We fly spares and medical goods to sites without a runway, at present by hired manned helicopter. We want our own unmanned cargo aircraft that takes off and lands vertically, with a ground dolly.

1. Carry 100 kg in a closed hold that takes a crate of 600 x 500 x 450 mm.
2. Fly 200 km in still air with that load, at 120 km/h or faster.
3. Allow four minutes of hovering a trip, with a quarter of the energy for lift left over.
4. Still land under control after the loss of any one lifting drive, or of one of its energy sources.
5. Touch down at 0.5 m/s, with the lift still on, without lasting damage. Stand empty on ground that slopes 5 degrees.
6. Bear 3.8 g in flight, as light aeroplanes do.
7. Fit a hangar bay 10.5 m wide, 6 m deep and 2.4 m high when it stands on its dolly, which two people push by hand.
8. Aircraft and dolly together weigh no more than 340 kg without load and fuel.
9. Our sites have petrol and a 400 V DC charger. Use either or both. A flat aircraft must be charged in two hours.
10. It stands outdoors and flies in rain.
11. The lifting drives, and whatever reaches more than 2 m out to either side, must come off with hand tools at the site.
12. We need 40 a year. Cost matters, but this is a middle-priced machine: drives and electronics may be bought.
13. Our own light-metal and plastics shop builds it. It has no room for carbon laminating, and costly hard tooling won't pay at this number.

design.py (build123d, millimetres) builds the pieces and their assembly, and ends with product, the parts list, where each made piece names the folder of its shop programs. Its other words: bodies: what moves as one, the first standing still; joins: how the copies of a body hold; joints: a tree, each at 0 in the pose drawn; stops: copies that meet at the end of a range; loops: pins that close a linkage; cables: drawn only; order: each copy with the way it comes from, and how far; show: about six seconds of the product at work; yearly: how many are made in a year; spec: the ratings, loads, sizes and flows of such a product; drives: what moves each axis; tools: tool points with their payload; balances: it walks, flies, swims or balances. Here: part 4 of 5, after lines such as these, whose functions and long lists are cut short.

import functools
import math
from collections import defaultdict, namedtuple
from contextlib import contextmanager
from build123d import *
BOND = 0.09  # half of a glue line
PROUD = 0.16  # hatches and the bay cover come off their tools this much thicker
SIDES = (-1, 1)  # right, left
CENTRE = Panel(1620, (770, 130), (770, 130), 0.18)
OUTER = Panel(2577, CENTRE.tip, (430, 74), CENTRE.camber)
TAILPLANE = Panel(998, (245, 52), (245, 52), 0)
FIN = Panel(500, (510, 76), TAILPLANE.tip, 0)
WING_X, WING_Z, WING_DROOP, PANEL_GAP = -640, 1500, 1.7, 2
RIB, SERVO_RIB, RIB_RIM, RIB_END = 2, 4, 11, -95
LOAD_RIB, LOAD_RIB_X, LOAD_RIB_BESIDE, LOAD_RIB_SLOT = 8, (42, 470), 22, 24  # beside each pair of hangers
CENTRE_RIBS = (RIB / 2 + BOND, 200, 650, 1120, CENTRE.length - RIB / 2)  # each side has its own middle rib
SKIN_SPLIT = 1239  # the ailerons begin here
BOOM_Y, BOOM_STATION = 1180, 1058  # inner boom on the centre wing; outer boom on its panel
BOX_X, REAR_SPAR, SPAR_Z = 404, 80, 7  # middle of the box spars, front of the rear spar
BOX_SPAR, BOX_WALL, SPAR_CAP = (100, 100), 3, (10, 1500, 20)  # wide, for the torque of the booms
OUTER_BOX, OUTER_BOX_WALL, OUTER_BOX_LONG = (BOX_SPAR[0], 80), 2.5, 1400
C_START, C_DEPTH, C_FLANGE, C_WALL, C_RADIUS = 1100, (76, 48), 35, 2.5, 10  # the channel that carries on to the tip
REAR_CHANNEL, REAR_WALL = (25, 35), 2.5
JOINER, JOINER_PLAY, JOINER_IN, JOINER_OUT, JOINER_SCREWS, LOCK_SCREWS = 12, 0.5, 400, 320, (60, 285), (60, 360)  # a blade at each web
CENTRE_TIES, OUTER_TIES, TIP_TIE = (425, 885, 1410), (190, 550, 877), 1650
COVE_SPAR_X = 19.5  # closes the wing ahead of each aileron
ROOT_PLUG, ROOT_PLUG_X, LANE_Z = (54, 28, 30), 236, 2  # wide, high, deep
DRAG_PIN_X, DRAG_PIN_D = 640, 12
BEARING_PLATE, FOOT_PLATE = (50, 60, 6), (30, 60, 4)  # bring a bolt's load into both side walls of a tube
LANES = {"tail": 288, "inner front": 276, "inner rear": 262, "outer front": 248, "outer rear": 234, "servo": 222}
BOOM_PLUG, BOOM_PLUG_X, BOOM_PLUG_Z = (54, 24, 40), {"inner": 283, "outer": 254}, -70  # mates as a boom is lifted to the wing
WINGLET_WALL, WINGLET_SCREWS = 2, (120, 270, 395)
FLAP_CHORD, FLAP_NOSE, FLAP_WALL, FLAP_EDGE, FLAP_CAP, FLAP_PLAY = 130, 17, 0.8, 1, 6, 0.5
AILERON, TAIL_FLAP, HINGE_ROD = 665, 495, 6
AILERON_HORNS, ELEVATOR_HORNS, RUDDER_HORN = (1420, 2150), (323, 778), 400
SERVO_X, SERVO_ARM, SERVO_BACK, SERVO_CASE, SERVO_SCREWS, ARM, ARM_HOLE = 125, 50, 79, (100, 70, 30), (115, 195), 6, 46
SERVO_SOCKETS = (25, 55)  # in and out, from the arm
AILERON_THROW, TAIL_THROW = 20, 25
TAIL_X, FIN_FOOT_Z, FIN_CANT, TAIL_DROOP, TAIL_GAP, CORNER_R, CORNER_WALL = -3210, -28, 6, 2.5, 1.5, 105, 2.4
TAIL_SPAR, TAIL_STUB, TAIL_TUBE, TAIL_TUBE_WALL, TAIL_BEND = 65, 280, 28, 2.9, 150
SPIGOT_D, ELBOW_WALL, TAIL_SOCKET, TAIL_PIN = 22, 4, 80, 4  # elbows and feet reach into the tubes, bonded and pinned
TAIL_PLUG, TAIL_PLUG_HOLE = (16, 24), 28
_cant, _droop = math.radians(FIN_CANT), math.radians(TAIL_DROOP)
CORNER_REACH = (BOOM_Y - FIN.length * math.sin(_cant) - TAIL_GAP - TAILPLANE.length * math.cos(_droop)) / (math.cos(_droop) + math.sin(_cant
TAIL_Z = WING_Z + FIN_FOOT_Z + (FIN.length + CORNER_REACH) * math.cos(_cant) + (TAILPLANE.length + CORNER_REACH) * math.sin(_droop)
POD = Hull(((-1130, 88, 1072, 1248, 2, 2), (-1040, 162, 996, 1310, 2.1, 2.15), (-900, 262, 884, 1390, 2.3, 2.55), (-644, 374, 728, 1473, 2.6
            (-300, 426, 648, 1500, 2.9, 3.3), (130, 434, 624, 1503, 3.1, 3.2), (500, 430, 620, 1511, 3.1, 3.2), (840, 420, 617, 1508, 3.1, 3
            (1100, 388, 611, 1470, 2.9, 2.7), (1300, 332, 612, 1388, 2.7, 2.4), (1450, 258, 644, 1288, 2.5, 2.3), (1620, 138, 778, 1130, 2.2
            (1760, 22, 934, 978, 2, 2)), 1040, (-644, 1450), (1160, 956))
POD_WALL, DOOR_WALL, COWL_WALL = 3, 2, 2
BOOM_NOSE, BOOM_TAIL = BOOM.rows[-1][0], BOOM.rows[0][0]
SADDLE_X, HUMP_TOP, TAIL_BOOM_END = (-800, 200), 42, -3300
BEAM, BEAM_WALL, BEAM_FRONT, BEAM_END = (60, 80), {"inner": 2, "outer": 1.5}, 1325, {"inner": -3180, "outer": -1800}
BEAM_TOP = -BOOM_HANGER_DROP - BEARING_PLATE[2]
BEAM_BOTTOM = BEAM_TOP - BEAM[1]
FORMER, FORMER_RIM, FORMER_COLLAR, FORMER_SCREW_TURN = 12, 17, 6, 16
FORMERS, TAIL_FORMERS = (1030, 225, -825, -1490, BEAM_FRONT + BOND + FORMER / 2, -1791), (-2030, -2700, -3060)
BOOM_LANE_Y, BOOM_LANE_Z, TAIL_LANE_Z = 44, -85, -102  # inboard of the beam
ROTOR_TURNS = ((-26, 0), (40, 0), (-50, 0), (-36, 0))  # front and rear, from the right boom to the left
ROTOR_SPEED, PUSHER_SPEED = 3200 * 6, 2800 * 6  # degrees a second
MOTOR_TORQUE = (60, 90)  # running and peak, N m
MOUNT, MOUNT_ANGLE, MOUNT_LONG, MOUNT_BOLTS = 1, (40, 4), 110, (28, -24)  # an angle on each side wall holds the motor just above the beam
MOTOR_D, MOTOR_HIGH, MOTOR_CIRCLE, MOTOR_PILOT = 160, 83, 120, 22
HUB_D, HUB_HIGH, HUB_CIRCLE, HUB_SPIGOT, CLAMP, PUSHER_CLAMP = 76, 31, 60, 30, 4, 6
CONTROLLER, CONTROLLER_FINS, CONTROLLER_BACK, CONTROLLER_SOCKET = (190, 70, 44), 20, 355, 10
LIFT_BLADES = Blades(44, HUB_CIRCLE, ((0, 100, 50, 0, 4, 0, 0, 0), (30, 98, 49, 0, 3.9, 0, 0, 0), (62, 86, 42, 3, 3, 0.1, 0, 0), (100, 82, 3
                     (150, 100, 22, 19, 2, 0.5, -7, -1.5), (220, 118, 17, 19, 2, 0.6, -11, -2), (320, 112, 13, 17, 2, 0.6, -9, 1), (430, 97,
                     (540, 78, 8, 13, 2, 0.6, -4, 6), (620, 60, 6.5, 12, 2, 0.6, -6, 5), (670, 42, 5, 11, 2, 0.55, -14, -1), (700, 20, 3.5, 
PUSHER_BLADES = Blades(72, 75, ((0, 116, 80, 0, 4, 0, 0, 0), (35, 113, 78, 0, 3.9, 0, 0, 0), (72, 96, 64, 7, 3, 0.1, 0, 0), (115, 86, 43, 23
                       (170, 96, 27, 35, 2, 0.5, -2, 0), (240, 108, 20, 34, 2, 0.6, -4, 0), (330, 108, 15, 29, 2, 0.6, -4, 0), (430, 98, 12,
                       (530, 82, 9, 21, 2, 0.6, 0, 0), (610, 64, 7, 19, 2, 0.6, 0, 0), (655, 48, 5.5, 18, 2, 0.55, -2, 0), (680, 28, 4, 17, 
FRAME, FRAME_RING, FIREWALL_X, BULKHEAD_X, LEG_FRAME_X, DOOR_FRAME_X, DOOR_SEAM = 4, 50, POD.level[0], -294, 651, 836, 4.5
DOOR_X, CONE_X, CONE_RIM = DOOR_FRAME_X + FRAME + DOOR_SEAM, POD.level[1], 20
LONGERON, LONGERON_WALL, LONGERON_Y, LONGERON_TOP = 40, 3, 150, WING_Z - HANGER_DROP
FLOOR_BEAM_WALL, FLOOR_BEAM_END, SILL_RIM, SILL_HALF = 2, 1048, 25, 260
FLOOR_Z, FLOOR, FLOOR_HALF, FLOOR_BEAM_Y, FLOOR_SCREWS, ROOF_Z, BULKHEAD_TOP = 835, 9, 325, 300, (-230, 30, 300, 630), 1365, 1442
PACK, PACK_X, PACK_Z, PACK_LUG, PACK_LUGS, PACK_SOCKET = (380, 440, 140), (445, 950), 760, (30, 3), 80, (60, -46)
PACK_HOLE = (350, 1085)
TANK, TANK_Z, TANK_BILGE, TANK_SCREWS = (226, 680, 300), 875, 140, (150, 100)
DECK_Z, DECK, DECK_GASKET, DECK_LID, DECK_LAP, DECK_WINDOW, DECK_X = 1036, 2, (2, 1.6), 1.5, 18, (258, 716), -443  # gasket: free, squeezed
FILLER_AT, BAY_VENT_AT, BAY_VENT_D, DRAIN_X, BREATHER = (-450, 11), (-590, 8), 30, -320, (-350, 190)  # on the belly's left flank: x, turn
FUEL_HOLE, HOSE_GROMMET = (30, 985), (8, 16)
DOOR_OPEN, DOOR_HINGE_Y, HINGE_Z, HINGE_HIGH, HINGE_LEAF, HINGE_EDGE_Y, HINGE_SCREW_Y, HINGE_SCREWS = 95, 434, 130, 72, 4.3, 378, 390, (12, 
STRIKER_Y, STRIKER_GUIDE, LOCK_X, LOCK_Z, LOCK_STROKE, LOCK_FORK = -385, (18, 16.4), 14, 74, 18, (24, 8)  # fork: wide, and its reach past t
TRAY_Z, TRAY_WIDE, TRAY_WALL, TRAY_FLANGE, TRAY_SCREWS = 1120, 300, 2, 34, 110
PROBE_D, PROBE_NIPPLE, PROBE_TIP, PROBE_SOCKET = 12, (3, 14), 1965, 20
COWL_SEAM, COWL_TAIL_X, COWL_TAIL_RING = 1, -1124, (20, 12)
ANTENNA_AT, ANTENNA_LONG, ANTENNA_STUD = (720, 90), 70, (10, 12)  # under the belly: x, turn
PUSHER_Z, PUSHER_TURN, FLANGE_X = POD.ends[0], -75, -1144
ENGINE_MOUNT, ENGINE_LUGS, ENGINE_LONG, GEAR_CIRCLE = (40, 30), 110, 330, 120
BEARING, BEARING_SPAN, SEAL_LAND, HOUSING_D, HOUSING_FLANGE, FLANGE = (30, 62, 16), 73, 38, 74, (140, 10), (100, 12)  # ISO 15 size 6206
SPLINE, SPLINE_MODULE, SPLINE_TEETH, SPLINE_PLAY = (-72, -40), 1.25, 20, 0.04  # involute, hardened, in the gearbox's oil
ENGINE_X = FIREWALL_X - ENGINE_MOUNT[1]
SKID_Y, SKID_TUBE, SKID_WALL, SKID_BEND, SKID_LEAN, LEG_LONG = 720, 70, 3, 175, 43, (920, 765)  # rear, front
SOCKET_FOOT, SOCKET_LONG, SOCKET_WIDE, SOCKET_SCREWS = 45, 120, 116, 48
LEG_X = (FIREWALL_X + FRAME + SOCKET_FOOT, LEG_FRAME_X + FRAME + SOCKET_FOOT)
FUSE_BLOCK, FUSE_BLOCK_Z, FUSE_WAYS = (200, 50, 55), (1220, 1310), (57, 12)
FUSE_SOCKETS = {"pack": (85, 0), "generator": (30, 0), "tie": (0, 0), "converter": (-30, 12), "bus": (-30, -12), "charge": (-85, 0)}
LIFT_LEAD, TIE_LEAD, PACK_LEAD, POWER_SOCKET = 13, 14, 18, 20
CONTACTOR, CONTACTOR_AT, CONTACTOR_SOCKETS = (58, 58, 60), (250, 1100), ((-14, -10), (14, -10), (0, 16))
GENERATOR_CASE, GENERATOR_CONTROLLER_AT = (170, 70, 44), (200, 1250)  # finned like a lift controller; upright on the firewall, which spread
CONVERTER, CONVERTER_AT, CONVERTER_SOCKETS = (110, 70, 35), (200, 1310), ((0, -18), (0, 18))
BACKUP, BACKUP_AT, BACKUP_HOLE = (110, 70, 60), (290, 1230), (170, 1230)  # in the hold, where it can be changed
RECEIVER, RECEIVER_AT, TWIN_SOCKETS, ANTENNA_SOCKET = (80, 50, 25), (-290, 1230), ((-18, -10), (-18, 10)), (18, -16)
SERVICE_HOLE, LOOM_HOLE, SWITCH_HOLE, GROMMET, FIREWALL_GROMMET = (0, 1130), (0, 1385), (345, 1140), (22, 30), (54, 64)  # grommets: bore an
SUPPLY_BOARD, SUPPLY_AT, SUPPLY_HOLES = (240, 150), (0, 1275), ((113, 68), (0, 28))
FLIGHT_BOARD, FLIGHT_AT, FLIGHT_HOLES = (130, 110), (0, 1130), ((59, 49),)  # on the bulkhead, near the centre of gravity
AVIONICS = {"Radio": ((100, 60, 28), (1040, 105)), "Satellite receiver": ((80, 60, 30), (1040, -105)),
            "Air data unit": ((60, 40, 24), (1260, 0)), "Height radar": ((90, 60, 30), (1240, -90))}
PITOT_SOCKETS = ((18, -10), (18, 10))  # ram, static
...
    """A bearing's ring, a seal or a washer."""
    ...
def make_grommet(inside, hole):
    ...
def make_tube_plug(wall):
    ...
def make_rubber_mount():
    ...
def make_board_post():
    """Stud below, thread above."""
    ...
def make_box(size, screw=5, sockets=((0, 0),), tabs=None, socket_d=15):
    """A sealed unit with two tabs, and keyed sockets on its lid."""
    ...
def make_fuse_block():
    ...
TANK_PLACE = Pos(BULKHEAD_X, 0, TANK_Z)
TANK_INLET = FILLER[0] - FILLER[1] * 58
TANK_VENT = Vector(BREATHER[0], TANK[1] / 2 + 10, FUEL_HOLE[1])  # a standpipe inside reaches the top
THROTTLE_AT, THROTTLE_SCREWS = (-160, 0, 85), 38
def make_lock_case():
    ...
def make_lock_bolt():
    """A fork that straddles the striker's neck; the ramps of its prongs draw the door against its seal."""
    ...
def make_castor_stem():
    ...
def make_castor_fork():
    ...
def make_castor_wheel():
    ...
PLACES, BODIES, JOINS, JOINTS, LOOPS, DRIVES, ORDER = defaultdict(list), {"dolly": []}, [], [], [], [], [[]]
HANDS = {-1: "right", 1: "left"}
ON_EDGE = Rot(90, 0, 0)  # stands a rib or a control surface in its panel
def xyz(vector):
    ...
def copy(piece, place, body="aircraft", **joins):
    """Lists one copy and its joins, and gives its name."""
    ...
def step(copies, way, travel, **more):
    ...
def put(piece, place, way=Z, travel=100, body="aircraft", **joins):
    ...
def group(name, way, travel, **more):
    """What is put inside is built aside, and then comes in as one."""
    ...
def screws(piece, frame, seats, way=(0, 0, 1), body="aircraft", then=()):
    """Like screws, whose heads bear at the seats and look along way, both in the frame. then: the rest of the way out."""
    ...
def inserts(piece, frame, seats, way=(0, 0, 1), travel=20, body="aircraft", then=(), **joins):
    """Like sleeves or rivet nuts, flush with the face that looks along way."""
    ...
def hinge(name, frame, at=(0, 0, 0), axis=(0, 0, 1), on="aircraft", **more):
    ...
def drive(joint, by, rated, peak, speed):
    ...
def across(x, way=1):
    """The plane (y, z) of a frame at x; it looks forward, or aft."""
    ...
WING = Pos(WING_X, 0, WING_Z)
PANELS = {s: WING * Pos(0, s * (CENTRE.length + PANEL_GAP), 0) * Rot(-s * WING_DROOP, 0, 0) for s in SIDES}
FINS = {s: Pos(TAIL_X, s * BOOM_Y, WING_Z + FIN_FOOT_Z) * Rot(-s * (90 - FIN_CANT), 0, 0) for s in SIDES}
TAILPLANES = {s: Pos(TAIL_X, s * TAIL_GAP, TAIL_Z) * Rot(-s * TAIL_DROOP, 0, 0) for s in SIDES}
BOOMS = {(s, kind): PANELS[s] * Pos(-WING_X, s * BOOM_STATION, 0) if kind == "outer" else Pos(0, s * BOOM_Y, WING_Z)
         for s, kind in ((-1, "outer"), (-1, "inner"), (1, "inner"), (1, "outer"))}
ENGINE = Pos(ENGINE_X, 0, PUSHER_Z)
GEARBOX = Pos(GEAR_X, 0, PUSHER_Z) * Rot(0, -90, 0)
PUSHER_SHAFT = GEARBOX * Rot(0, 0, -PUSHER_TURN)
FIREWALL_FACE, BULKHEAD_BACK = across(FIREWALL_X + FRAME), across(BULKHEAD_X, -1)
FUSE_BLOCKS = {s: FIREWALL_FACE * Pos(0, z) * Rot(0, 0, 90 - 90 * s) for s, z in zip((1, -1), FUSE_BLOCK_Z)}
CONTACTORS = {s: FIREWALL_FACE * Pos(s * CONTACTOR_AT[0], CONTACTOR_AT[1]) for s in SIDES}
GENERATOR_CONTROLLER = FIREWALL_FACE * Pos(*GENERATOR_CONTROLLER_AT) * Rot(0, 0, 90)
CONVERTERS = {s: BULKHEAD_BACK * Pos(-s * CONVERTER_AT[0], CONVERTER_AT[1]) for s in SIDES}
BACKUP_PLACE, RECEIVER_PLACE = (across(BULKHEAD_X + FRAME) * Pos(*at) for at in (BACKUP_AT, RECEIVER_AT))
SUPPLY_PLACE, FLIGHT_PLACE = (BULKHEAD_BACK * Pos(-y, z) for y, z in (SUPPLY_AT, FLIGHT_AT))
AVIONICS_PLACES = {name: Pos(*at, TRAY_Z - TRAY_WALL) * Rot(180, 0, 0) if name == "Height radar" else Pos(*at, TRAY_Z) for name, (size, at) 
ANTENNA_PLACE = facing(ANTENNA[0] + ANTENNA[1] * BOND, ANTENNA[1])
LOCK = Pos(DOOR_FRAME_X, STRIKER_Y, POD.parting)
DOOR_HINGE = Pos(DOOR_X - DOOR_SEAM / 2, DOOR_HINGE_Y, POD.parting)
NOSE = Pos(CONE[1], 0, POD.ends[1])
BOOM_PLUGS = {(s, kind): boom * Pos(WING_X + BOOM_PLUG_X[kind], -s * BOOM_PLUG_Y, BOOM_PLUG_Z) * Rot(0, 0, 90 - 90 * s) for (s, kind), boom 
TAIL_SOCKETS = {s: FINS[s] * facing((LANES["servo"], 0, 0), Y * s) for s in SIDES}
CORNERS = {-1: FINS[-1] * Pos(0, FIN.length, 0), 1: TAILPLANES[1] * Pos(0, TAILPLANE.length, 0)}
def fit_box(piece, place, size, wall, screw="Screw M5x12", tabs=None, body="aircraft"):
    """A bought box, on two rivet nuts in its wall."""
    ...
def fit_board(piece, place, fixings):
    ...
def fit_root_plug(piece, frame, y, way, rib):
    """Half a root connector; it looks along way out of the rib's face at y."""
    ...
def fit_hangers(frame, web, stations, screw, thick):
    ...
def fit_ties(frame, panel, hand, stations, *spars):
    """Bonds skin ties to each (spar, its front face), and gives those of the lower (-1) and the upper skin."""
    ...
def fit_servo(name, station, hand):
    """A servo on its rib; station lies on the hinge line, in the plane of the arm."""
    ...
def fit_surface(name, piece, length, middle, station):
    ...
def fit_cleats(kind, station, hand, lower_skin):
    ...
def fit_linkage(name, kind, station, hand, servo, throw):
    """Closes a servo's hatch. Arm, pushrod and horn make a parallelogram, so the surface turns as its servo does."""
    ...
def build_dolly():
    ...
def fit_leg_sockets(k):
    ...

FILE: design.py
def build_pod_frame():
    front = POD_SHELL[1]
    firewall = put("Firewall", across(FIREWALL_X))
    fit_leg_sockets(0)
    step([copy("Engine mount", across(ENGINE_X) * Pos(y, z)) for y, z in ENGINE_LUG_POINTS], -X, 40)
    screws("Screw M8x12", FIREWALL_FACE, [(y, z, 0) for y, z in ENGINE_LUG_POINTS])
    put("Firewall grommet", FIREWALL_FACE * Pos(*SERVICE_HOLE), X, 20, press=[firewall])  # packed with fireproof putty round its leads
    step([copy("Hose grommet", FIREWALL_FACE * Pos(*at), press=[firewall]) for at in both_sides(FUEL_HOLE)], X, 20)
    deck = put("Deck", Pos(0, 0, DECK_Z - DECK), X, 120, glue=[firewall])
    inserts("Rivet nut M4", Pos(), [(x, y, DECK_Z) for x, y in DECK_SCREWS], crimp=[deck])
    for s in SIDES:
        fit_box("Contactor", CONTACTORS[s], CONTACTOR, firewall)
        fit_box("Fuse block", FUSE_BLOCKS[s], FUSE_BLOCK, firewall, tabs=FUSE_TABS)
    fit_box("Generator controller", GENERATOR_CONTROLLER, GENERATOR_CASE, firewall, tabs=GENERATOR_TABS)
    put("Rear bay arch", across(BAY_ARCH_X[0]), X, 100, glue=[firewall])
    longerons = step([copy("Longeron", Pos(0, s * LONGERON_Y, LONGERON_TOP), glue=[firewall]) for s in SIDES], X, 50)
    step([copy("Tube plug", across(FIREWALL_X, -1) * Pos(-s * LONGERON_Y, LONGERON_TOP - LONGERON / 2), press=[tube]) for s, tube in zip(SIDES, longerons)], -X, 25)
    with group("bulkhead", X, front - BULKHEAD_X + 80):
        bulkhead = put("Bulkhead", across(BULKHEAD_X), glue=longerons + [deck])
        put("Front bay arch", across(BAY_ARCH_X[1]), -X, 20, glue=[bulkhead])
        step([copy("Grommet", across(BULKHEAD_X + FRAME) * Pos(y, z), press=[bulkhead]) for y, z in BULKHEAD_GROMMETS], X, 20)
        for s in SIDES:
            fit_box("Converter", CONVERTERS[s], CONVERTER, bulkhead)
        fit_box("Backup battery", BACKUP_PLACE, BACKUP, bulkhead)
        fit_box("Stop receiver", RECEIVER_PLACE, RECEIVER, bulkhead)
        fit_board("Supply board", SUPPLY_PLACE, SUPPLY_HOLES)
        fit_board("Flight board", FLIGHT_PLACE, FLIGHT_HOLES)
    beams = step([copy("Floor beam", Pos(0, s * FLOOR_BEAM_Y, FLOOR_Z), glue=[bulkhead]) for s in SIDES], X, 50)
    for s, beam_copy in zip(SIDES, beams):
        inserts("Rivet nut M5", Pos(), [(x, s * FLOOR_BEAM_Y, FLOOR_Z) for x in (*FLOOR_SCREWS, *PACK_SCREWS)], crimp=[beam_copy])
        put("Floor beam plug", BULKHEAD_BACK * Pos(-s * FLOOR_BEAM_Y, FLOOR_Z - LONGERON / 2), -X, 25, press=[beam_copy])
    leg_frame = put("Leg frame", across(LEG_FRAME_X), X, front - LEG_FRAME_X + 10, glue=longerons + beams)
    fit_leg_sockets(1)
    door_frame = put("Door frame", across(DOOR_FRAME_X), X, 20, glue=longerons)
    lock = step([copy("Door lock", LOCK), copy("Door bolt", LOCK, "door bolt")], -X, 60)
    screws("Screw M4x8", Pos(), [(DOOR_FRAME_X - TAB - 1, y, z) for y, z in LOCK_POINTS], (-1, 0, 0))
    JOINTS.append({"name": "door bolt", "type": "slide", "on": "aircraft", "moves": "door bolt", "at": xyz(spot(LOCK, -LOCK_X, 0, 30)), "axis": [0, 0, 1], "range": [0, LOCK_STROKE]})
    drive("door bolt", lock, 40, 80, 40)
    return [firewall, bulkhead, leg_frame, door_frame], deck


def build_centre_wing():
    stations = [("Centre rib", y) for y in CENTRE_RIBS[:-1]] + [("End rib", CENTRE_RIBS[-1])]
    stations += [("Pod load rib", LONGERON_Y - LOAD_RIB_BESIDE), ("Inner load rib", BOOM_Y - LOAD_RIB_BESIDE)]
    with group("centre wing", Z, 200):
        spars = [put("Centre spar", WING * Pos(BOX_X, 0, SPAR_Z))]
        step([copy("Spar cap", WING * Pos(CAP_X, 0, z), glue=spars) for z in CAP_Z], -X, 30)
        spars.append(put("Centre rear spar", WING * Pos(REAR_SPAR, 0, 0), -X, 50))
        ribs = {s * y: put(piece, WING * Pos(0, s * y, 0) * ON_EDGE, Y * s, CENTRE.length - y + 10, glue=spars)
                for piece, y in sorted(stations, key=lambda station: station[1]) for s in SIDES}
        inserts("Spar sleeve", WING, [(BOX_X - BOX_SPAR[0] / 2, y, 0) for y in hanger_screw_stations(CENTRE_HANGERS)], (-1, 0, 0), BOX_SPAR[0] + 20)
        fit_hangers(WING, WEBS[0], CENTRE_HANGERS, "Screw M8x120", BOX_SPAR[0])
        fit_hangers(WING, WEBS[1], CENTRE_HANGERS, "Screw M8x25", REAR_WALL)
        for s in SIDES:
            under = [ribs[s * y] for y in CENTRE_RIBS]
            fit_root_plug("Root socket", WING, s * CENTRE.length, Y * s, under[-1])
            put("Boom socket", BOOM_PLUGS[s, "inner"], -Z, 100, glue=[ribs[s * (BOOM_Y - LOAD_RIB_BESIDE)]])
            ties = fit_ties(WING, CENTRE, s, CENTRE_TIES, *zip(spars, WEBS))
            lower = put(f"{HANDS[s].capitalize()} centre lower skin", WING, -Z, 100, glue=under + ties[-1])
            put(f"{HANDS[s].capitalize()} centre upper skin", WING, Z, 100, glue=under + ties[1] + [lower])
    seats, way_out = [(x, s * LONGERON_Y, LONGERON_TOP - LONGERON) for x in HANGER_BOLTS for s in SIDES], (X * 40, Z * -800)
    inserts("Longeron sleeve", Pos(), seats, (0, 0, -1), 65, then=way_out)
    under = Pos(0, 0, -BEARING_PLATE[2])
    ORDER[-1].append({"put": [copy("Bearing plate", under * Pos(*seat) * Rot(0, 0, 90)) for seat in seats], "path": [xyz(move) for move in (Z * -20, *way_out)]})
    screws("Screw M12x70", under, seats, (0, 0, -1), then=way_out)


def hang_hinges():
    hinges = [DOOR_HINGE * Pos(0, 0, side * HINGE_Z) for side in SIDES]
    step([copy("Hinge leaf", place) for place in hinges], X, 40)
    screws("Screw M4x8", Pos(), [(DOOR_FRAME_X, y, z) for y, z in HINGE_POINTS[0]], (-1, 0, 0), then=(Y * -200, X * 100))
    ORDER[-1].append({"put": [copy("Hinge flap", place, "door") for place in hinges], "path": [xyz(Z * (HINGE_HIGH + 18)), xyz(Y * 100)]})
    step([copy("Nut M10", place * Pos(0, 0, HINGE_HIGH + 0.2)) for place in hinges], Z, 30)
    hinge("door", DOOR_HINGE, range=[0, DOOR_OPEN], after={"door bolt": LOCK_STROKE}, holds_by="hand")


def build_hold():
    """Packs, floor and rails all come in through the door's opening."""
    for x, lift in zip(PACK_X, (FLOOR_Z - PACK_Z + PACK[2] / 2 + 12, 2)):
        place = Pos(x, 0, PACK_Z)
        ORDER[-1].append({"put": [copy("Battery pack", place)], "path": [xyz(Z * lift), xyz(X * (POD_SHELL[1] - x + PACK[0]))]})
        screws("Screw M5x12", place, [(dx, y, FLOOR_Z - PACK_Z + PACK_LUG[1]) for dx, y in corners(PACK_LUGS, FLOOR_BEAM_Y)])
    ORDER[-1].append({"put": [copy("Floor", Pos(0, 0, FLOOR_Z))], "path": [xyz(Z * 12), xyz(X * (PACK_X[1] + PACK[0] - BULKHEAD_X))]})
    step([copy("Cargo rail", Pos(0, s * FLOOR_BEAM_Y, FLOOR_Z + FLOOR)) for s in SIDES], X, PACK_X[1] + PACK[0] - FLOOR_SCREWS[0])
    screws("Screw M5x25", Pos(), [(x, s * FLOOR_BEAM_Y, FLOOR_Z + FLOOR + 5) for x in FLOOR_SCREWS for s in SIDES])


def fit_in_shell(piece, seat, way):
    place = facing(seat + way * BOND, way)
    put(piece, place, way, 50)
    put("Button nut", place * Pos(0, 0, -POD_WALL - 0.3) * Rot(180, 0, 0), -way, 45)


def fit_tank():
    """Tank and lid come in, and go out, by the bay cover's opening."""
    ORDER[-1].append({"put": [copy("Fuel tank", TANK_PLACE)], "path": [xyz(move) for move in (X * -23.5, Z * 230, X * -21.5, Vector(0, 12, 92), Y * 800)]})
    screws("Screw M8x16", across(BULKHEAD_X + FRAME), [(y, z, 0) for y, z in TANK_POINTS], then=(Z * 150, X * 1400))
    way_out = (X * -22, Y * 820)
    for piece, z in (("Deck gasket", DECK_Z), ("Deck lid", DECK_Z + DECK_GASKET[1])):
        ORDER[-1].append({"put": [copy(piece, Pos(0, 0, z))], "path": [xyz(move) for move in (Z * 8, *way_out)]})
    screws("Screw M4x12", Pos(), [(x, y, DECK_Z + DECK_GASKET[1] + DECK_LID) for x, y in DECK_SCREWS], then=way_out)


def build_pod():
    frames, deck = build_pod_frame()
    with group("top", Z, 500):
        tops = [put("Pod top", Pos(), glue=frames[1:])]
        for piece, seat in SWITCHES.items():
            fit_in_shell(piece, *seat)
    tops.append(put("Bay side", Pos(), Z, 500, glue=frames[:2] + tops))
    build_centre_wing()
    with group("belly", -Z, 450):
        belly = put("Pod belly", Pos(), glue=frames + tops + [deck])
        fit_in_shell("Fuel coupling", *FILLER)
        put("Antenna", ANTENNA_PLACE, ANTENNA[1], 30, glue=[belly])
        for k, end in enumerate(("rear", "front")):
            for s in SIDES:
                root, leg = leg_root(k, s)
                put(f"{HANDS[s].capitalize()} {end} collar", root, -leg, 30, glue=[belly])
    fit_tank()
    for skid in SKID_FRAMES:
        put("Skid", skid, heading(skid, -Y), 300)
        for x, length, then in zip(LEG_X, LEG_LONG, ((), (X * -12, Z * 250, X * 450))):
            screws("Screw M10x100", skid, [(x - SOCKET_FOOT - FRAME, length - SOCKET_LONG / 2, 0)], (-1, 0, 0), then=then)
    hang_hinges()
    build_hold()
    put("Bay cover", Pos(), Y, 480)
    for seat, way in sum(BAY_SEATS, []):
        put("Tapping screw 4.2x16", facing(seat + way * PROUD, way), way, 25)
    put("Door seal", across(DOOR_FRAME_X + FRAME), X, PACK[0], glue=frames[3:])
    return frames[0]


def build_door():
    with group("door frame", X, PACK[0], aside={"Door bolt-1": [0, 0, LOCK_STROKE]}):
        rings = [put("Door ring", across(DOOR_X), body="door")]
        put("Striker", facing((DOOR_X, STRIKER_Y, POD.parting), -X), -X, 30, "door")
        put("Nut M10", facing((DOOR_X + FRAME, STRIKER_Y, POD.parting), X), X, 30, "door")
        with group("tray", X, 30):
            tray = put("Avionics tray", Pos(TRAY_X, 0, TRAY_Z), body="door")
            for x, side in zip(TRAY_SPAN, SIDES):
                inserts("Rivet nut M5", Pos(), [(x, y, z) for y, z in TRAY_POINTS], (side, 0, 0), body="door", crimp=[tray])
        screws("Screw M5x12", Pos(), [(DOOR_X, y, z) for y, z in TRAY_POINTS], (-1, 0, 0), "door")
        rings.append(put("Cone ring", across(TRAY_SPAN[1]), X, 30, "door"))
        screws("Screw M5x12", Pos(), [(TRAY_SPAN[1] + FRAME, y, z) for y, z in TRAY_POINTS], (1, 0, 0), "door")
        for name, place in AVIONICS_PLACES.items():
            fit_box(name, place, AVIONICS[name][0], tray, "Screw M4x10", body="door")
        put("Grommet", Pos(*TRAY_HOLE[:2], TRAY_Z), Z, 20, "door", press=[tray])
    screws("Screw M4x8", Pos(), [(DOOR_X + FRAME, y, z) for y, z in HINGE_POINTS[1]], (1, 0, 0), "door")
    belly = put("Door belly", Pos(), X, 650, "door", glue=rings)
    top = put("Door top", Pos(), X, 650, "door", glue=rings + [belly])
    cone = put("Nose cone", Pos(), X, 30, "door", glue=[belly, top])
    ahead = NOSE * Rot(0, 90, 0)
    socket = put("Probe socket", ahead * Pos(0, 0, BOND), X, 30, "door", glue=[cone])
    put("Probe", ahead * Pos(0, 0, -30), X, 60, "door", glue=[socket])
    with group("probe cover", X, 110):
        cover = put("Probe cover", ahead * Pos(0, 0, PROBE_TIP - CONE[1] - 100), body="probe cover")
        put("Streamer", across(PROBE_TIP - 85) * Pos(0, POD.ends[1]), X, 100, "probe cover", press=[cover])  # its eye is stretched over the cover
    JOINTS.append({"name": "probe cover", "type": "slide", "on": "door", "moves": "probe cover", "at": [PROBE_TIP, 0, POD.ends[1]], "axis": [1, 0, 0], "range": [0, 110], "loose": True})


def fit_cowl_screws(seats):
    for seat, way in seats:
        put("Tapping screw 4.2x16", facing(seat + way * BOND / 2, way), way, 25)


def build_engine(firewall):
    put("Cowl ring", across(COWL_RING_X), -X, 60, glue=[firewall])
    engine = step([copy("Engine", ENGINE), copy("Engine output", PUSHER_SHAFT, "pusher")], -X, 60)
    screws("Screw M8x16", ENGINE, [(-8, y, z) for y, z in corners(ENGINE_LUGS, ENGINE_LUGS)], (-1, 0, 0))
    inlet = ENGINE * Pos(THROTTLE_AT)
    throttle = step([copy("Throttle body", inlet), copy("Throttle plate", inlet * Pos(0, 0, 32), "throttle")], Z, 60)
    screws("Screw M5x12", inlet, [(s * THROTTLE_SCREWS, 0, TAB) for s in SIDES])
    hinge("throttle", inlet, (0, 0, 32), (0, 1, 0), range=[0, 80])
    drive("throttle", throttle, 1, 2, 160)
    with group("pusher drive", -X, 20 - SPLINE[0]):
        housing = put("Pusher housing", GEARBOX)
        put("Shaft seal", GEARBOX * Pos(0, 0, STACK + 4), -X, 20, press=[housing])
        rings = []
        for z in (STACK - BEARING[2], 0):
            rings += step([copy("Bearing outer ring", GEARBOX * Pos(0, 0, z)), copy("Bearing inner ring", GEARBOX * Pos(0, 0, z), "pusher")], X, z + BEARING[2] + 10)[1:]
            if z:
                step([copy("Outer spacer", GEARBOX * Pos(0, 0, BEARING[2])), copy("Inner spacer", GEARBOX * Pos(0, 0, BEARING[2]), "pusher")], X, STACK)
        put("Pusher shaft", PUSHER_SHAFT, -X, HOUSING_LONG - SPLINE[0] + 5, "pusher", press=rings)
        put("Shaft nut", PUSHER_SHAFT * Rot(180, 0, 0), X, 40, "pusher")
    screws("Screw M8x25", GEARBOX, [(x, y, HOUSING_FLANGE[1]) for x, y in ring(4, GEAR_CIRCLE, 45)])
    with group("right cowl", -X, 520):
        put("Cowl tail ring", across(COWL_TAIL_X))
        put("Cowl", Pos(), -Y, 150)
        fit_cowl_screws(COWL_TAIL_SEATS[1::2])
    put("Left cowl", Pos(), Y, 420)
    fit_cowl_screws(COWL_SEATS + COWL_TAIL_SEATS[::2])
    hub = PUSHER_SHAFT * Pos(0, 0, SHAFT_FLANGE + PUSHER_BLADES.hub)
    put("Pusher", hub * Rot(180, 0, 0), -X, 40, "pusher")
    put("Pusher clamp", hub, -X, 20, "pusher")
    screws("Button screw M8x90", hub, [(x, y, PUSHER_CLAMP) for x, y in ring(6, PUSHER_BLADES.circle)], body="pusher")
    put("Spinner", hub * Pos(0, 0, PUSHER_CLAMP), -X, 20, "pusher")
    screws("Screw M5x40", hub, [(0, 0, PUSHER_CLAMP + SPINNER_SEAT)], body="pusher")
    hinge("pusher", GEARBOX, axis=(0, 0, -1))
    drive("pusher", engine, 125, 140, PUSHER_SPEED)


def build_panel(s):
    panel, hand, out = PANELS[s], HANDS[s].capitalize(), heading(PANELS[s], Y * s)
    over, down = Rot(90 - 90 * s, 0, 0), heading(panel, -Z)
    kinds = [f"{which} aileron" for which in ("inner", "outer")]
    names, stations = [f"{HANDS[s]} {kind}" for kind in kinds], [panel * Pos(0, s * y, 0) for y in AILERON_HORNS]

    def thread_on(piece, y):
        return put(piece, panel * Pos(0, s * y, 0) * ON_EDGE, out, OUTER.length - y + 10, glue=[spar for spar, span in spars.items() if span[0] < y < span[1]])

    with group(f"{HANDS[s]} wing", Y * s, JOINER_IN + 20):
        box = put(f"{hand} box spar", panel * Pos(BOX_X, 0, SPAR_Z))
        spars = {box: (0, OUTER_BOX_LONG), put("Outer rear spar", panel * Pos(REAR_SPAR, 0, 0) * over, -X, 50): (0, OUTER.length)}
        pieces = [(f"Wing rib {letter}", y) for letter, (y, end) in zip("ABCDEFGHI", WING_RIBS)]
        ribs = [thread_on(piece, y) for piece, y in pieces if y < C_START]
        load_rib_copy = thread_on("Outer load rib", BOOM_STATION - LOAD_RIB_BESIDE)
        put("Boom socket", BOOM_PLUGS[s, "outer"], down, 100, glue=[load_rib_copy])
        ties = {"mid": fit_ties(panel, OUTER, s, OUTER_TIES, *zip(spars, WEBS))}
        tip_spar = put("Tip spar", panel * Pos(C_WEB, s * C_START, SPAR_Z) * over, -X, 40, glue=[box])
        spars[tip_spar] = (C_START, OUTER.length)
        ribs += [thread_on(piece, y) for piece, y in pieces if y > C_START]
        ties["tip"] = fit_ties(panel, OUTER, s, [TIP_TIE], (tip_spar, C_WEB))
        middles = [panel * Pos(0, s * (MID_HINGE + side * (AILERON + RIB + 2 * FLAP_PLAY) / 2), 0) for side in SIDES]
        coves = step([copy(f"{which} cove spar", middle * Pos(COVE_SPAR_X, 0, 0), glue=ribs[k:k + 3:2]) for which, k, middle in zip(("Inner", "Outer"), (4, 6), middles)], -X, 150)
        step([copy("Joiner", Plane(origin=spot(panel, x, 0, 0), x_dir=Y * s, z_dir=X * s).location, glue=[box]) for x in JOINER_X], -out, JOINER_OUT + 10)
        screws("Screw M6x16", panel, [(x, s * y, SPAR_Z + OUTER_BOX[1] / 2) for x in JOINER_X for y in JOINER_SCREWS])
        fit_root_plug("Root plug", panel, 0, Y * -s, ribs[0])
        put("Drag pin", panel * facing((DRAG_PIN_X, 0, 0), Y * -s), -out, 30)
        put("Nut M10", panel * facing((DRAG_PIN_X, s * RIB, 0), Y * s), out, 30)
        inserts("Outer spar sleeve", panel, [(BOX_X - OUTER_BOX[0] / 2, y, 0) for y in hanger_screw_stations([s * BOOM_STATION])], (-1, 0, 0), BOX_SPAR[0] + 20)
        fit_hangers(panel, WEBS[0], [s * BOOM_STATION], "Screw M8x120", OUTER_BOX[0])
        fit_hangers(panel, WEBS[1], [s * BOOM_STATION], "Screw M8x25", REAR_WALL)
        servos = [fit_servo(name, station, s) for name, station in zip(names, stations)]
        for name, middle, station in zip(names, middles, stations):
            fit_surface(name, "Aileron", AILERON, middle, station)
        put("Aileron rod", panel * facing((0, s * OUTER.length, 0), Y * -s), out, OUTER.length - SKIN_SPLIT + 10, glue=ribs[4::2])
        tip = panel * Pos(0, s * OUTER.length, 0)
        with group(f"{HANDS[s]} winglet", out, 30):
            winglet_copy = put(f"{hand} winglet", tip, glue=ribs[-1:])
            inserts("Rivet nut M4", tip, [(x, 0, 0) for x in WINGLET_SCREWS], (0, -s, 0), crimp=[winglet_copy])
        screws("Screw M4x10", tip, [(x, -s * RIB, 0) for x in WINGLET_SCREWS], (0, -s, 0))
        seat, way = light_seat(s)
        put(f"{hand} light", tip * facing(seat + way * BOND, way), heading(tip, way), 30, glue=[winglet_copy])
        for part, under in (("mid", ribs[:5]), ("tip", ribs[4:] + coves)):
            lower = put(f"{hand} {part} lower skin", panel, down, 100, glue=under + ties[part][-1])
            for kind, station in zip(kinds, stations) if part == "tip" else ():
                fit_cleats(kind, station, s, lower)
            put(f"{hand} {part} upper skin", panel, -down, 100, glue=under + ties[part][1] + [lower])
        for name, kind, station, servo in zip(names, kinds, stations, servos):
            fit_linkage(name, kind, station, s, servo, AILERON_THROW)
    screws("Screw M6x16", WING, [(x, y, SPAR_Z + BOX_SPAR[1] / 2) for x in JOINER_X for y in LOCK_Y if y * s > 0])

def lift_units(s, kind):
    """Name, place on the beam, place of the turning parts, and hand of a boom's two rotors. Neighbours turn opposite ways."""
    column = list(BOOMS).index((s, kind))
    for row, (end, frame) in enumerate(zip(("front", "rear"), LIFT_FRAMES)):
        place = BOOMS[s, kind] * frame
        yield f"{HANDS[s]} {kind} {end} rotor", place, place * Pos(0, 0, MOUNT) * Rot(0, 0, ROTOR_TURNS[column][row]), (-1) ** (column + row)


def build_boom(s, kind):
    boom, inner = BOOMS[s, kind], kind == "inner"
    up, end = heading(boom, Z), BEAM_END[kind]
    with group(f"{HANDS[s]} {kind} boom", -up, 250):
        beam_copy = put(f"{kind.capitalize()} beam", boom)
        inserts("Hanger sleeve" if inner else "Outer hanger sleeve", boom, [(x, 0, BEAM_BOTTOM) for x in HANGER_BOLTS], (0, 0, -1), BEAM[1] + 5, glue=[beam_copy])
        step([copy("Bearing plate", boom * Pos(x, 0, BEAM_TOP), glue=[beam_copy]) for x in HANGER_BOLTS], up, 20)
        if inner:
            put("Beam keel", boom * Pos(0, 0, BEAM_BOTTOM), -up, 20, glue=[beam_copy])
        else:
            step([copy("Bearing plate", boom * Pos(x, 0, BEAM_BOTTOM - BEARING_PLATE[2]), glue=[beam_copy]) for x in HANGER_BOLTS], -up, 20)
        stations = [(f"Former {letter}", x) for letter, x in zip("ABCDEF", FORMERS)] + [("Tail former", x) for x in TAIL_FORMERS] * inner
        formers = {x: put(piece, boom * across(x), X * math.copysign(1, x), (BEAM_FRONT - x if x > 0 else x - end) + 2 * FORMER, glue=[beam_copy])
                   for piece, x in sorted(stations, key=lambda station: abs(station[1]))}
        put("Boom plug", BOOM_PLUGS[s, kind], up, 100, glue=[beam_copy])
        if inner:
            inserts("Mount sleeve", boom, [(x, 0, BEAM_BOTTOM) for x in FOOT_X], (0, 0, -1), BEAM[1] + 30, glue=[beam_copy])
            step([copy("Foot plate", boom * Pos(x, 0, BEAM_BOTTOM - FOOT_PLATE[2]), glue=[beam_copy]) for x in FOOT_X], -up, 30)
        for name, place, bell, hand in lift_units(s, kind):
            for flank in (place, place * Rot(0, 0, 180)):
                inserts("Rivet nut M6", flank, MOUNT_SCREWS, (0, 1, 0), crimp=[beam_copy])
                put("Motor mount", flank * Pos(0, BEAM[0] / 2, MOUNT) * Rot(-90, 0, 0), heading(flank, Y), 100)
                screws("Screw M6x16", flank * Pos(0, MOUNT_ANGLE[1], 0), MOUNT_SCREWS, (0, 1, 0))
            motor = step([copy("Motor stator", place * Pos(0, 0, MOUNT)), copy("Motor bell", bell, name)], up, 40)
            screws("Screw M8x12", place, [(x, y, MOUNT - MOUNT_ANGLE[1]) for x, y in ring(4, MOTOR_CIRCLE, 45)], (0, 0, -1))
            fit_box("Controller", place * Pos(-CONTROLLER_BACK, 0, 0), CONTROLLER, beam_copy, tabs=CONTROLLER_SCREWS)
            hinge(name, bell, axis=(0, 0, hand))
            drive(name, motor, *MOTOR_TORQUE, ROTOR_SPEED)
        belly = put("Boom belly", boom, -up, 100, glue=[formers[x] for x in FORMERS])
        put(f"{kind.capitalize()} saddle", boom, up, 100, glue=[belly])
        nose_former = put("Nose former", boom * across(BOOM_NOSE - FORMER), up, 100, glue=[belly])
        put("Boom nose", boom * Pos(BOOM_NOSE + BOND, 0, 0), X, 30, glue=[belly, nose_former])
        last = [belly]
        if inner:
            last = [put("Tail boom belly", boom, -up, 100, glue=[belly] + [formers[x] for x in TAIL_FORMERS])]
            last.append(put("Tail boom top", boom, up, 100, glue=last + [formers[x] for x in TAIL_FORMERS]))
        put("Boom tail cap", boom * Pos((TAIL_BOOM_END if inner else BOOM_TAIL) - 2 * BOND, 0, 0), -X, 30, glue=last)
        for piece, under in zip(("Front fairing", "Rear fairing"), FAIRING_FORMERS):
            put(piece, boom, up, 160)
            for seat, way in (screw for x in under for screw in fairing_screws(x)):
                put("Tapping screw 4.2x13", boom * facing(seat + way * BOND / 2, way), heading(boom, way), 25)
    screws("Screw M12x120", boom, [(x, 0, BEAM_BOTTOM - BEARING_PLATE[2]) for x in HANGER_BOLTS], (0, 0, -1))


def fit_tail_pin(frame, x, y, tube):
    put("Spring pin", frame * Pos(x, y, -TAIL_TUBE / 2), heading(frame, Z), 60, press=[tube])


def build_tailplane_half(s, spar):
    half, out = TAILPLANES[s], heading(TAILPLANES[s], Y * s)
    names = [f"{HANDS[s]} {which} elevator" for which in ("inner", "outer")]
    stations = [half * Pos(0, s * y, 0) for y in ELEVATOR_HORNS]
    hinges = [RIB / 2, TAILPLANE.length / 2, TAILPLANE.length - RIB / 2]
    ribs = [put("Tail hinge rib" if y in hinges else "Tail servo rib", half * Pos(0, s * y, 0) * ON_EDGE, out, TAIL_SPAR_ARM - y + 10, glue=[spar])
            for y in sorted(hinges + [y - SERVO_BACK - SERVO_RIB / 2 for y in ELEVATOR_HORNS])]
    servos = [fit_servo(name, station, s) for name, station in zip(names, stations)]
    elbow = put("Tail elbow", CORNERS[s] * Pos(TAIL_SPAR, 0, 0), out, TAIL_SOCKET + 10, glue=[spar])
    fit_tail_pin(half, TAIL_SPAR, s * (TAILPLANE.length - TAIL_SOCKET / 2), elbow)
    for name, ends, station in zip(names, zip(hinges, hinges[1:]), stations):
        fit_surface(name, "Tail surface", TAIL_FLAP, half * Pos(0, s * sum(ends) / 2, 0), station)
    put("Elevator rod", half * facing((0, 0, 0), Y * s), out, TAILPLANE.length + 10, glue=ribs[::2])
    lower = put(f"{HANDS[s].capitalize()} tailplane lower skin", half, heading(half, -Z), 80, glue=ribs)
    for station in stations:
        fit_cleats("elevator", station, s, lower)
    put("Tailplane upper skin", half * Pos(0, s * TAILPLANE.length / 2, 0), heading(half, Z), 80, glue=ribs + [lower])
    for name, station, servo in zip(names, stations, servos):
        fit_linkage(name, "elevator", station, s, servo, TAIL_THROW)
    return elbow, ribs[-1]


def build_fin(s, elbow, end_rib):
    fin, name, hand = FINS[s], f"{HANDS[s]} rudder", HANDS[s].capitalize()
    up, station = heading(fin, Y * -s), fin * Pos(0, -s * RUDDER_HORN, 0)
    roots = {x: fin * Plane(origin=(x, s * FIN_DROP, 0), x_dir=X * -s, z_dir=Y * -s).location for x in (TAIL_SPAR, TAIL_STUB)}
    with group(f"{HANDS[s]} fin", -up, TAIL_SOCKET + 10):
        tubes = [put("Fin spar", roots[TAIL_SPAR], glue=[elbow]), put("Fin stub", roots[TAIL_STUB], X, 50)]
        ribs = [put(piece, fin * Pos(0, -s * y, 0) * ON_EDGE, up, FIN.length - y + 10, glue=on)
                for piece, y, on in (("Fin root rib", RIB / 2, tubes), ("Fin servo rib", FIN_SERVO_RIB, tubes), ("Tail hinge rib", FIN.length - RIB / 2, tubes[:1]))]
        for (x, root), tube in zip(roots.items(), tubes):
            foot = put("Fin foot", root, -up, TAIL_SOCKET + 10, glue=[tube])
            fit_tail_pin(fin, x, s * (FIN_DROP - TAIL_SOCKET / 2), foot)
        put("Tail socket", TAIL_SOCKETS[s], -up, 60, glue=ribs[:1])
        put("Tail plug", TAIL_SOCKETS[s] * Pos(0, 0, 2), -up, 60)
        servo = fit_servo(name, station, -s)
        fit_surface(name, "Tail surface", TAIL_FLAP, fin * Pos(0, -s * FIN.length / 2, 0), station)
        put("Rudder rod", fin * facing((0, 0, 0), Y * -s), up, FIN.length + 10, glue=ribs[::2])
        inner = put(f"{hand} fin inner skin", fin, heading(fin, -Z), 80, glue=ribs)
        fit_cleats("rudder", station, -s, inner)
        fit_linkage(name, "rudder", station, -s, servo, TAIL_THROW)
    fit_tail_pin(fin, TAIL_SPAR, -s * (FIN.length - TAIL_SOCKET / 2), elbow)
    put(f"{hand} fin outer skin", fin, heading(fin, Z), 80, glue=ribs + [inner])
    corner = put("Tail corner", CORNERS[s], X, 200, glue=[elbow, end_rib, ribs[-1]])
    put("Tail corner edge", CORNERS[s], -X, 200, glue=[elbow, corner])


def build_tail():
    with group("tail", Z, 100):
        spar = put("Tailplane spar", Pos(TAIL_X + TAIL_SPAR, 0, TAIL_Z + TAIL_GAP * math.tan(_droop)))
        for s, ends in [(s, build_tailplane_half(s, spar)) for s in SIDES]:
            build_fin(s, *ends)
    screws("Screw M10x100", Pos(), [(x, s * BOOM_Y, WING_Z + BEAM_BOTTOM - FOOT_PLATE[2]) for x in FOOT_X for s in SIDES], (0, 0, -1))


def fit_rotors():
    for name, place, bell, hand in (unit for boom in BOOMS for unit in lift_units(*boom)):
        up, seat = heading(bell, Z), bell * Pos(0, 0, MOTOR_HIGH + HUB_HIGH)
        put("Rotor hub", bell * Pos(0, 0, MOTOR_HIGH), up, 60, name)
        put("Anticlockwise rotor" if hand > 0 else "Clockwise rotor", seat, up, 40, name)
        put("Rotor clamp", seat * Pos(0, 0, LIFT_BLADES.hub), up, 20, name)
        screws("Screw M8x90", seat, [(x, y, LIFT_BLADES.hub + CLAMP) for x, y in ring(6, HUB_CIRCLE)], body=name)


def build_aircraft():
    build_dolly()
    with group("pod", Z, 100):
        firewall = build_pod()
    build_door()
    build_engine(firewall)
    for s in SIDES:
        build_panel(s)
    for boom in BOOMS:
        build_boom(*boom)
    build_tail()
    fit_rotors()


build_aircraft()


# ---------------------------------------------------------------- cables, all

CABLES, POWER = [], {"finish": "orange rubber"}


def cable(d, *points, finish="black rubber", door=None, wide=()):
    """Straight runs between the points, with round bends. From the point numbered door on, it lies in the nose door.
    wide: the numbers of the points where it bends with the tail's corner."""
    points = [Vector(p) for p in points]
    ways = [(b - a).normalized() for a, b in zip(points, points[1:])]
    through = [(0, points[0], ways[0])]
    for k, (at, before, after) in enumerate(zip(points[1:], ways, ways[1:]), 1):
        reach = (CORNER_R if k in wide else 3.1 * d) * math.tan(math.radians(before.get_angle(after)) / 2)
        through += [(k, at - before * reach, before), (k, at + after * reach, after)] if reach > 1 else [(k, at, after)]
    through.append((len(ways), points[-1], ways[-1]))
    CABLES.append({"d": d, "finish": finish, "through": [["door" if door is not None and k >= door else "aircraft", xyz(p), xyz(way)] for k, p, way in through]})


def lead(place, x, y, z, out):
    """A socket in a place, and the point straight out from it."""
    return [spot(place, x, y, z), spot(place, x, y, z + out)]


def socket(place, size, at=(0, 0), out=16):
    return lead(place, *at, size[2] + 8, out)


def supply(plug, out=25):
    return lead(SUPPLY_PLACE, *SUPPLY_PLUGS[plug], POST + BOARD, out)


def block_socket(s, name, out):
    return socket(FUSE_BLOCKS[s], FUSE_BLOCK, FUSE_SOCKETS[name], out)


def generator_socket(end, y, out):
    """The generator controller takes the phases at its lower end (-1), and the 400 V leads at its upper."""
    return [spot(GENERATOR_CONTROLLER, end * (GENERATOR_CASE[0] / 2 + 14 + x), y, CONTROLLER_SOCKET) for x in (0, out)]


def lay_generator_feed(s):
    """It comes down in front of the controller, and runs in between the blocks."""
    start, end = generator_socket(1, -4 * s, 20), block_socket(s, "generator", 28)
    x, y, z = end[1].X, start[1].Y, sum(FUSE_BLOCK_Z) / 2 - 4 * s
    link(6, start, end, (x, y, start[1].Z), (x, y, z), (x, end[1].Y, z), **POWER)


def servo_chain(start, stations, hand, inward=False):
    """Runs a cable from servo to servo along the lane, and gives the points where it leaves the last."""
    rear = SERVO_SCREWS[0] - 10 + SERVO_CASE[0] + 3
    for station in stations:
        ends = [[spot(station, x, -hand * y, 0) for x in (LANES["servo"], rear)] for y in SERVO_SOCKETS[::1 if inward else -1]]
        cable(4, *start[0], *ends[0], wide=start[1])
        start = ends[1][::-1], ()
    return start[0]


def wing_lane(d, s, lane, start, outer, **more):
    """The first points of a cable that rises from start and runs along the wing. One for an outer panel ends at the root socket, and begins again at the plug."""
    x, deep = LANES[lane], ROOT_PLUG[2]
    rise = [start, Vector(WING_X + x, start.Y, start.Z), spot(WING, x, start.Y, LANE_Z)]
    if not outer:
        return rise
    cable(d, *rise, spot(WING, x, s * (CENTRE.length - deep), LANE_Z), **more)
    return [spot(PANELS[s], x, s * deep, LANE_Z)]


def link(d, start, end, *between, **more):
    cable(d, *start, *between, *end[::-1], **more)


def into_boom(d, s, kind, lane, start, way, z, **more):
    """Runs a cable along the wing to a boom's socket, and gives the point where it leaves the front (way 1) or rear end of the plug."""
    boom = BOOMS[s, kind]
    cable(d, *wing_lane(d, s, lane, start, kind == "outer", **more), spot(boom, WING_X + LANES[lane], -s * (BOOM_PLUG_Y + BOOM_PLUG[1] / 2), LANE_Z), **more)
    return spot(boom, WING_X + BOOM_PLUG_X[kind] + way * BOOM_PLUG[0] / 2, -s * BOOM_LANE_Y, z)


def lay_lift_cables(s):
    x, (y, z), low = PACK_X[s > 0] - PACK[0] / 2 - 12, PACK_HOLE, PACK_Z - PACK[2] / 2 - PACK_LEAD
    start = [Vector(x - back, PACK_SOCKET[0], PACK_Z + PACK_SOCKET[1]) for back in (0, 22 if s > 0 else 50)]
    under_rear_pack = [(LEG_FRAME_X + 14, PACK_SOCKET[0], low), (PACK_X[0] - PACK[0] / 2 - 50, PACK_SOCKET[0], low)] * (s > 0)
    out, into = (socket(CONTACTORS[s], CONTACTOR, (s * dy, dz), 60) for dy, dz in CONTACTOR_SOCKETS[:2])
    link(PACK_LEAD, start, into, *under_rear_pack, (-80, s * y, PACK_Z + 10), (BULKHEAD_X + 70, s * y, PACK_Z + 10), (BULKHEAD_X + 70, s * y, z), (BULKHEAD_X - 60, s * y, z), **POWER)
    link(PACK_LEAD, out, block_socket(s, "pack", 65), **POWER)
    for kind, z in zip(("inner", "outer"), FUSE_BLOCK_Z):
        for (name, place, bell, hand), end, side in zip(lift_units(s, kind), ("front", "rear"), SIDES):
            start = Vector(FIREWALL_X + FRAME + FUSE_BLOCK[2] + 8, s * FUSE_WAYS[0], z + side * FUSE_WAYS[1])
            back, y, high = -CONTROLLER_BACK - CONTROLLER[0] / 2 - 14, side * s * BOOM_LANE_Y, CONTROLLER_SOCKET
            cable(LIFT_LEAD, into_boom(LIFT_LEAD, s, kind, f"{kind} {end}", start, -side, BOOM_LANE_Z, **POWER), spot(place, back - 220, y, BOOM_LANE_Z - BEAM_TOP),
                  spot(place, back - 120, y, high), spot(place, back - 40, 0, high), spot(place, back, 0, high), **POWER)
            cable(LIFT_LEAD, spot(place, back + CONTROLLER[0] + 28, 0, high), spot(place, -MOTOR_D / 2 - 12, 0, high), **POWER)


def lay_servo_cables(s):
    route = wing_lane(4, s, "servo", supply(f"{HANDS[s]} wing")[0], True)
    route = servo_chain((route, ()), [PANELS[s] * Pos(0, s * y, 0) for y in AILERON_HORNS], s)
    tip, (seat, way) = PANELS[s] * Pos(0, s * OUTER.length, 0), light_seat(s)
    cable(4, *route, spot(tip, LANES["servo"], s * 12, 0), spot(tip, *(seat - way * 32)), spot(tip, *(seat - way * 14)))
    boom, fin, y = BOOMS[s, "inner"], FINS[s], -s * BOOM_LANE_Y
    end = spot(TAIL_SOCKETS[s], 0, 0, TAIL_PLUG[1] - 2) - X * (TAIL_PLUG[0] / 2)
    x, sag = end.X - 45, BEAM_BOTTOM + 6  # the bight lets the tail be lifted to reach the plug
    cable(4, into_boom(4, s, "inner", "tail", supply(f"{HANDS[s]} tail")[0], -1, TAIL_LANE_Z), spot(boom, x + 250, y, TAIL_LANE_Z), spot(boom, x + 200, y, sag),
          spot(boom, x, y, sag), spot(boom, x, y, end.Z - WING_Z), (x, end.Y, end.Z), end)
    route = servo_chain(([spot(TAIL_SOCKETS[s], 0, 0, -10)], ()), [fin * Pos(0, -s * RUDDER_HORN, 0)], -s)
    route += [spot(fin, LANES["servo"], -s * (FIN.length + CORNER_REACH), 0)]
    servo_chain((route, (2,)), [TAILPLANES[s] * Pos(0, s * y, 0) for y in ELEVATOR_HORNS[::-1]], s, inward=True)


def through_bulkhead(hole, dy, dz, ahead, behind):
    """Two points of a lead that passes a grommet, from the hold into the bay."""
    return [Vector(BULKHEAD_X + x, hole[0] + dy, hole[1] + dz) for x in (ahead, -behind)]


def behind_switch(name, dx=0, dz=0):
    seat, way = SWITCHES[name]
    return [seat + Vector(dx, 0, dz) - way * deep for deep in (40, 82)]


def lay_bay_cables():
    for s in SIDES:
        hand = HANDS[s]
        converter = [socket(CONVERTERS[s], CONVERTER, at, out) for at, out in zip(CONVERTER_SOCKETS, (20, 110))]
        link(5, converter[0], supply(f"{hand} converter", 53))
        link(5, block_socket(s, "converter", 90), converter[1], **POWER)
        link(4, supply(f"{hand} block", 30), block_socket(s, "bus", 70))
        link(3, supply(f"{hand} coil", 30), socket(CONTACTORS[s], CONTACTOR, CONTACTOR_SOCKETS[2], 20))
        lay_generator_feed(s)
        link(5, supply(f"{hand} link"), lead(FLIGHT_PLACE, *FLIGHT_PLUGS[f"{hand} link"], POST + BOARD, 25))
        link(4, socket(RECEIVER_PLACE, RECEIVER, TWIN_SOCKETS[s > 0]), supply(f"{hand} receiver", 35), *through_bulkhead((-BACKUP_HOLE[0], BACKUP_HOLE[1]), 0, 3 * s, 53, 45))
        link(3, behind_switch("Stop button", 0, 4 * s), supply(f"{hand} button", 45), *through_bulkhead(SWITCH_HOLE, -7, 3 * s, 30, 55))
    link(TIE_LEAD, *(block_socket(s, "tie", 45) for s in SIDES), **POWER)
    link(9, behind_switch("Ground inlet", -4), block_socket(-1, "charge", 130), *through_bulkhead(SWITCH_HOLE, 4, -2, 30, 150), **POWER)
    link(5, behind_switch("Ground inlet", 5, 4), supply("ground", 30), *through_bulkhead(SWITCH_HOLE, 0, 6, 30, 40))
    start, end = socket(BACKUP_PLACE, BACKUP, out=24), behind_switch("Master switch", -5, 4)
    link(5, start, end, end[1] + Z * 50)
    start = behind_switch("Master switch", 5, 4)
    link(5, start, supply("backup", 20), start[1] + Z * 60, *through_bulkhead(BACKUP_HOLE, 0, 0, 60, 30))
    link(5, supply("engine", 150), [spot(ENGINE, 0, -14, -40), spot(ENGINE, 138, -14, -40)])
    start, end = lead(ANTENNA_PLACE, 0, 0, -ANTENNA_STUD[1], -38), socket(RECEIVER_PLACE, RECEIVER, ANTENNA_SOCKET, 90)
    x, y, z = PACK_X[0] - PACK[0] / 2 - 25, -PACK_HOLE[0], FLOOR_Z - LONGERON / 2
    link(3, start, end, (x, 0, start[1].Z), (x, y, PACK_Z), (x, y, z), (end[1].X, y, z), (end[1].X, y, end[1].Z))


def lay_engine_lines():
    for d, (y, z) in zip((4, 8), both_sides(FUEL_HOLE)):  # the pump's lead, and the fuel hose in its fire sleeve
        cable(d, (BULKHEAD_X - TANK[0] - 3, y, z), (ENGINE_X - 28, y, z), (ENGINE_X - 28, y, PUSHER_Z - math.sqrt(85 ** 2 - y ** 2)))
    cable(16, FILLER[0] - FILLER[1] * 40, TANK_INLET)
    (x, y), beside, low = BREATHER, TANK_VENT.Y + 25, TANK_Z - TANK[2] / 2 - 30
    cable(6, TANK_VENT, (x, beside, TANK_VENT.Z), (x, beside, low + beside - y), (x, y, low), (x, y, low - 35), finish="clear")
    link(3, lead(ENGINE, -30, 48, math.sqrt(85 ** 2 - 48 ** 2), 48), [spot(ENGINE, THROTTLE_AT[0] + x, 48, THROTTLE_AT[2] + 33) for x in (20, 40)])
    link(9, [spot(ENGINE, x, 0, -14) for x in (0, 74)], generator_socket(-1, 0, 35), **POWER)


def lay_nose_cables():
    def roof(plug):
        y, z = -SUPPLY_PLUGS[plug][0] / 3, LOOM_HOLE[1]
        return [*supply(plug), (BULKHEAD_X - POST - BOARD - 25, y, z), (LEG_FRAME_X - 200, y, z), (LEG_FRAME_X - 60, y, 1440), (x, y, 1440)]

    def lock(z):
        return [spot(LOCK, -2 * LOCK_X - out, 0, z) for out in (6, 60)]

    def unit_socket(name, k):
        return socket(AVIONICS_PLACES[name], AVIONICS[name][0], TWIN_SOCKETS[k], 24)

    x = LEG_FRAME_X + 70
    link(3, roof("lock"), lock(LOCK_Z + 30), (x, -100, 1350), (x, -290, 1340))
    start = behind_switch("Door release")
    link(4, start, lock(LOCK_Z), *[(start[1].X, y, z) for y, z in ((340, 1270), (270, 1368), (-270, 1368), (-350, 1270))])  # pulls the bolt by hand
    # The nose lead hangs in a free loop of 600 mm beside the hinges; the open door takes up 160 of it.
    loop = [(x, 100, 1350), (x, 290, 1340), (x + 20, 350, 1260), (x + 20, 350, 960), (DOOR_X - 40, 350, 960), (DOOR_X - 40, 335, 1200)]
    link(6, roof("nose"), unit_socket("Radio", 1), *loop, (DOOR_X + 50, 335, 1200), door=6 + len(loop))
    link(4, unit_socket("Radio", 0), unit_socket("Air data unit", 1), door=0)
    link(4, unit_socket("Air data unit", 0), unit_socket("Satellite receiver", 1), door=0)
    start, end = unit_socket("Satellite receiver", 0), unit_socket("Height radar", 0)
    link(4, start, end, *[(*TRAY_HOLE[:2], point.Z) for point in (start[1], end[1])], door=0)
    for side, at in zip(SIDES, PITOT_SOCKETS):  # hoses 5 x 2.5, pushed over the probe's nipples before it goes in
        start = [spot(NOSE, -30 - back, side * PROBE_NIPPLE[0], 0) for back in (PROBE_NIPPLE[1], 70)]
        link(5, start, socket(AVIONICS_PLACES["Air data unit"], AVIONICS["Air data unit"][0], at, 36), (CONE_X + 50, at[1], TRAY_Z + 68), door=0, finish="clear")


for hand_side in SIDES:
    lay_lift_cables(hand_side)
    lay_servo_cables(hand_side)
lay_bay_cables()
lay_engine_lines()
lay_nose_cables()


def copies(piece, shape):
    return [place * shape for place in PLACES[piece]]


if __name__ == "__main__":
    assembly = Compound(children=[
        *copies("Dolly rail", make_dolly_rail()),  # Dolly rail
        *copies("Dolly tie", make_dolly_tie()),  # Dolly tie
        *copies("Castor plate", make_castor_plate()),  # Castor plate
        *copies("Castor stem", make_castor_stem()),  # Castor stem
        *copies("Castor fork", make_castor_fork()),  # Castor fork
        *copies("Castor wheel", make_castor_wheel()),  # Castor wheel
        *copies("Dolly pad", make_dolly_pad()),  # Dolly pad
        *copies("Right front chock", make_right_front_chock()),  # Right front chock
        *copies("Right rear chock", make_right_rear_chock()),  # Right rear chock
        *copies("Left front chock", make_left_front_chock()),  # Left front chock
        *copies("Left rear chock", make_left_rear_chock()),  # Left rear chock
        *copies("Firewall", make_firewall()),  # Firewall
        *copies("Leg socket", make_leg_socket()),  # Leg socket
        *copies("Engine mount", make_rubber_mount()),  # Engine mount
        *copies("Firewall grommet", make_grommet(*FIREWALL_GROMMET)),  # Firewall grommet
        *copies("Hose grommet", make_grommet(*HOSE_GROMMET)),  # Hose grommet
        *copies("Deck", make_deck()),  # Deck
        *copies("Rivet nut M5", make_round(5, *RIVET_NUTS[5])),  # Rivet nut M5
        *copies("Contactor", make_box(CONTACTOR, 5, CONTACTOR_SOCKETS, None, POWER_SOCKET)),  # Contactor
        *copies("Fuse block", make_fuse_block()),  # Fuse block
        *copies("Rear bay arch", make_rear_bay_arch()),  # Rear bay arch
        *copies("Longeron", make_longeron()),  # Longeron
        *copies("Tube plug", make_tube_plug(LONGERON_WALL)),  # Tube plug
        *copies("Bulkhead", make_bulkhead()),  # Bulkhead
        *copies("Front bay arch", make_front_bay_arch()),  # Front bay arch
        *copies("Grommet", make_grommet(*GROMMET)),  # Grommet
        *copies("Converter", make_box(CONVERTER, 5, CONVERTER_SOCKETS)),  # Converter
        *copies("Backup battery", make_box(BACKUP)),  # Backup battery
        *copies("Stop receiver", make_box(RECEIVER, 5, (*TWIN_SOCKETS, ANTENNA_SOCKET))),  # Stop receiver
        *copies("Board post", make_board_post()),  # Board post
        *copies("Supply board", make_supply_board()),  # Supply board
        *copies("Floor beam", make_floor_beam()),  # Floor beam
        *copies("Floor beam plug", make_tube_plug(FLOOR_BEAM_WALL)),  # Floor beam plug
        *copies("Leg frame", make_leg_frame()),  # Leg frame
        *copies("Door frame", make_door_frame()),  # Door frame
        *copies("Door lock", make_lock_case()),  # Door lock
        *copies("Door bolt", make_lock_bolt()),  # Door bolt
        *copies("Pod top", make_pod_top()),  # Pod top
        *copies("Bay side", make_bay_side()),  # Bay side
        *copies("Centre spar", make_centre_spar()),  # Centre spar
        *copies("Spar cap", make_spar_cap()),  # Spar cap
        *copies("Centre rear spar", make_centre_rear_spar()),  # Centre rear spar
        *copies("Centre rib", make_centre_rib()),  # Centre rib
        *copies("Pod load rib", make_pod_load_rib()),  # Pod load rib
        *copies("Inner load rib", make_inner_load_rib()),  # Inner load rib
        *copies("End rib", make_end_rib()),  # End rib
        *copies("Spar sleeve", make_spar_sleeve()),  # Spar sleeve
        *copies("Hanger", make_hanger()),  # Hanger
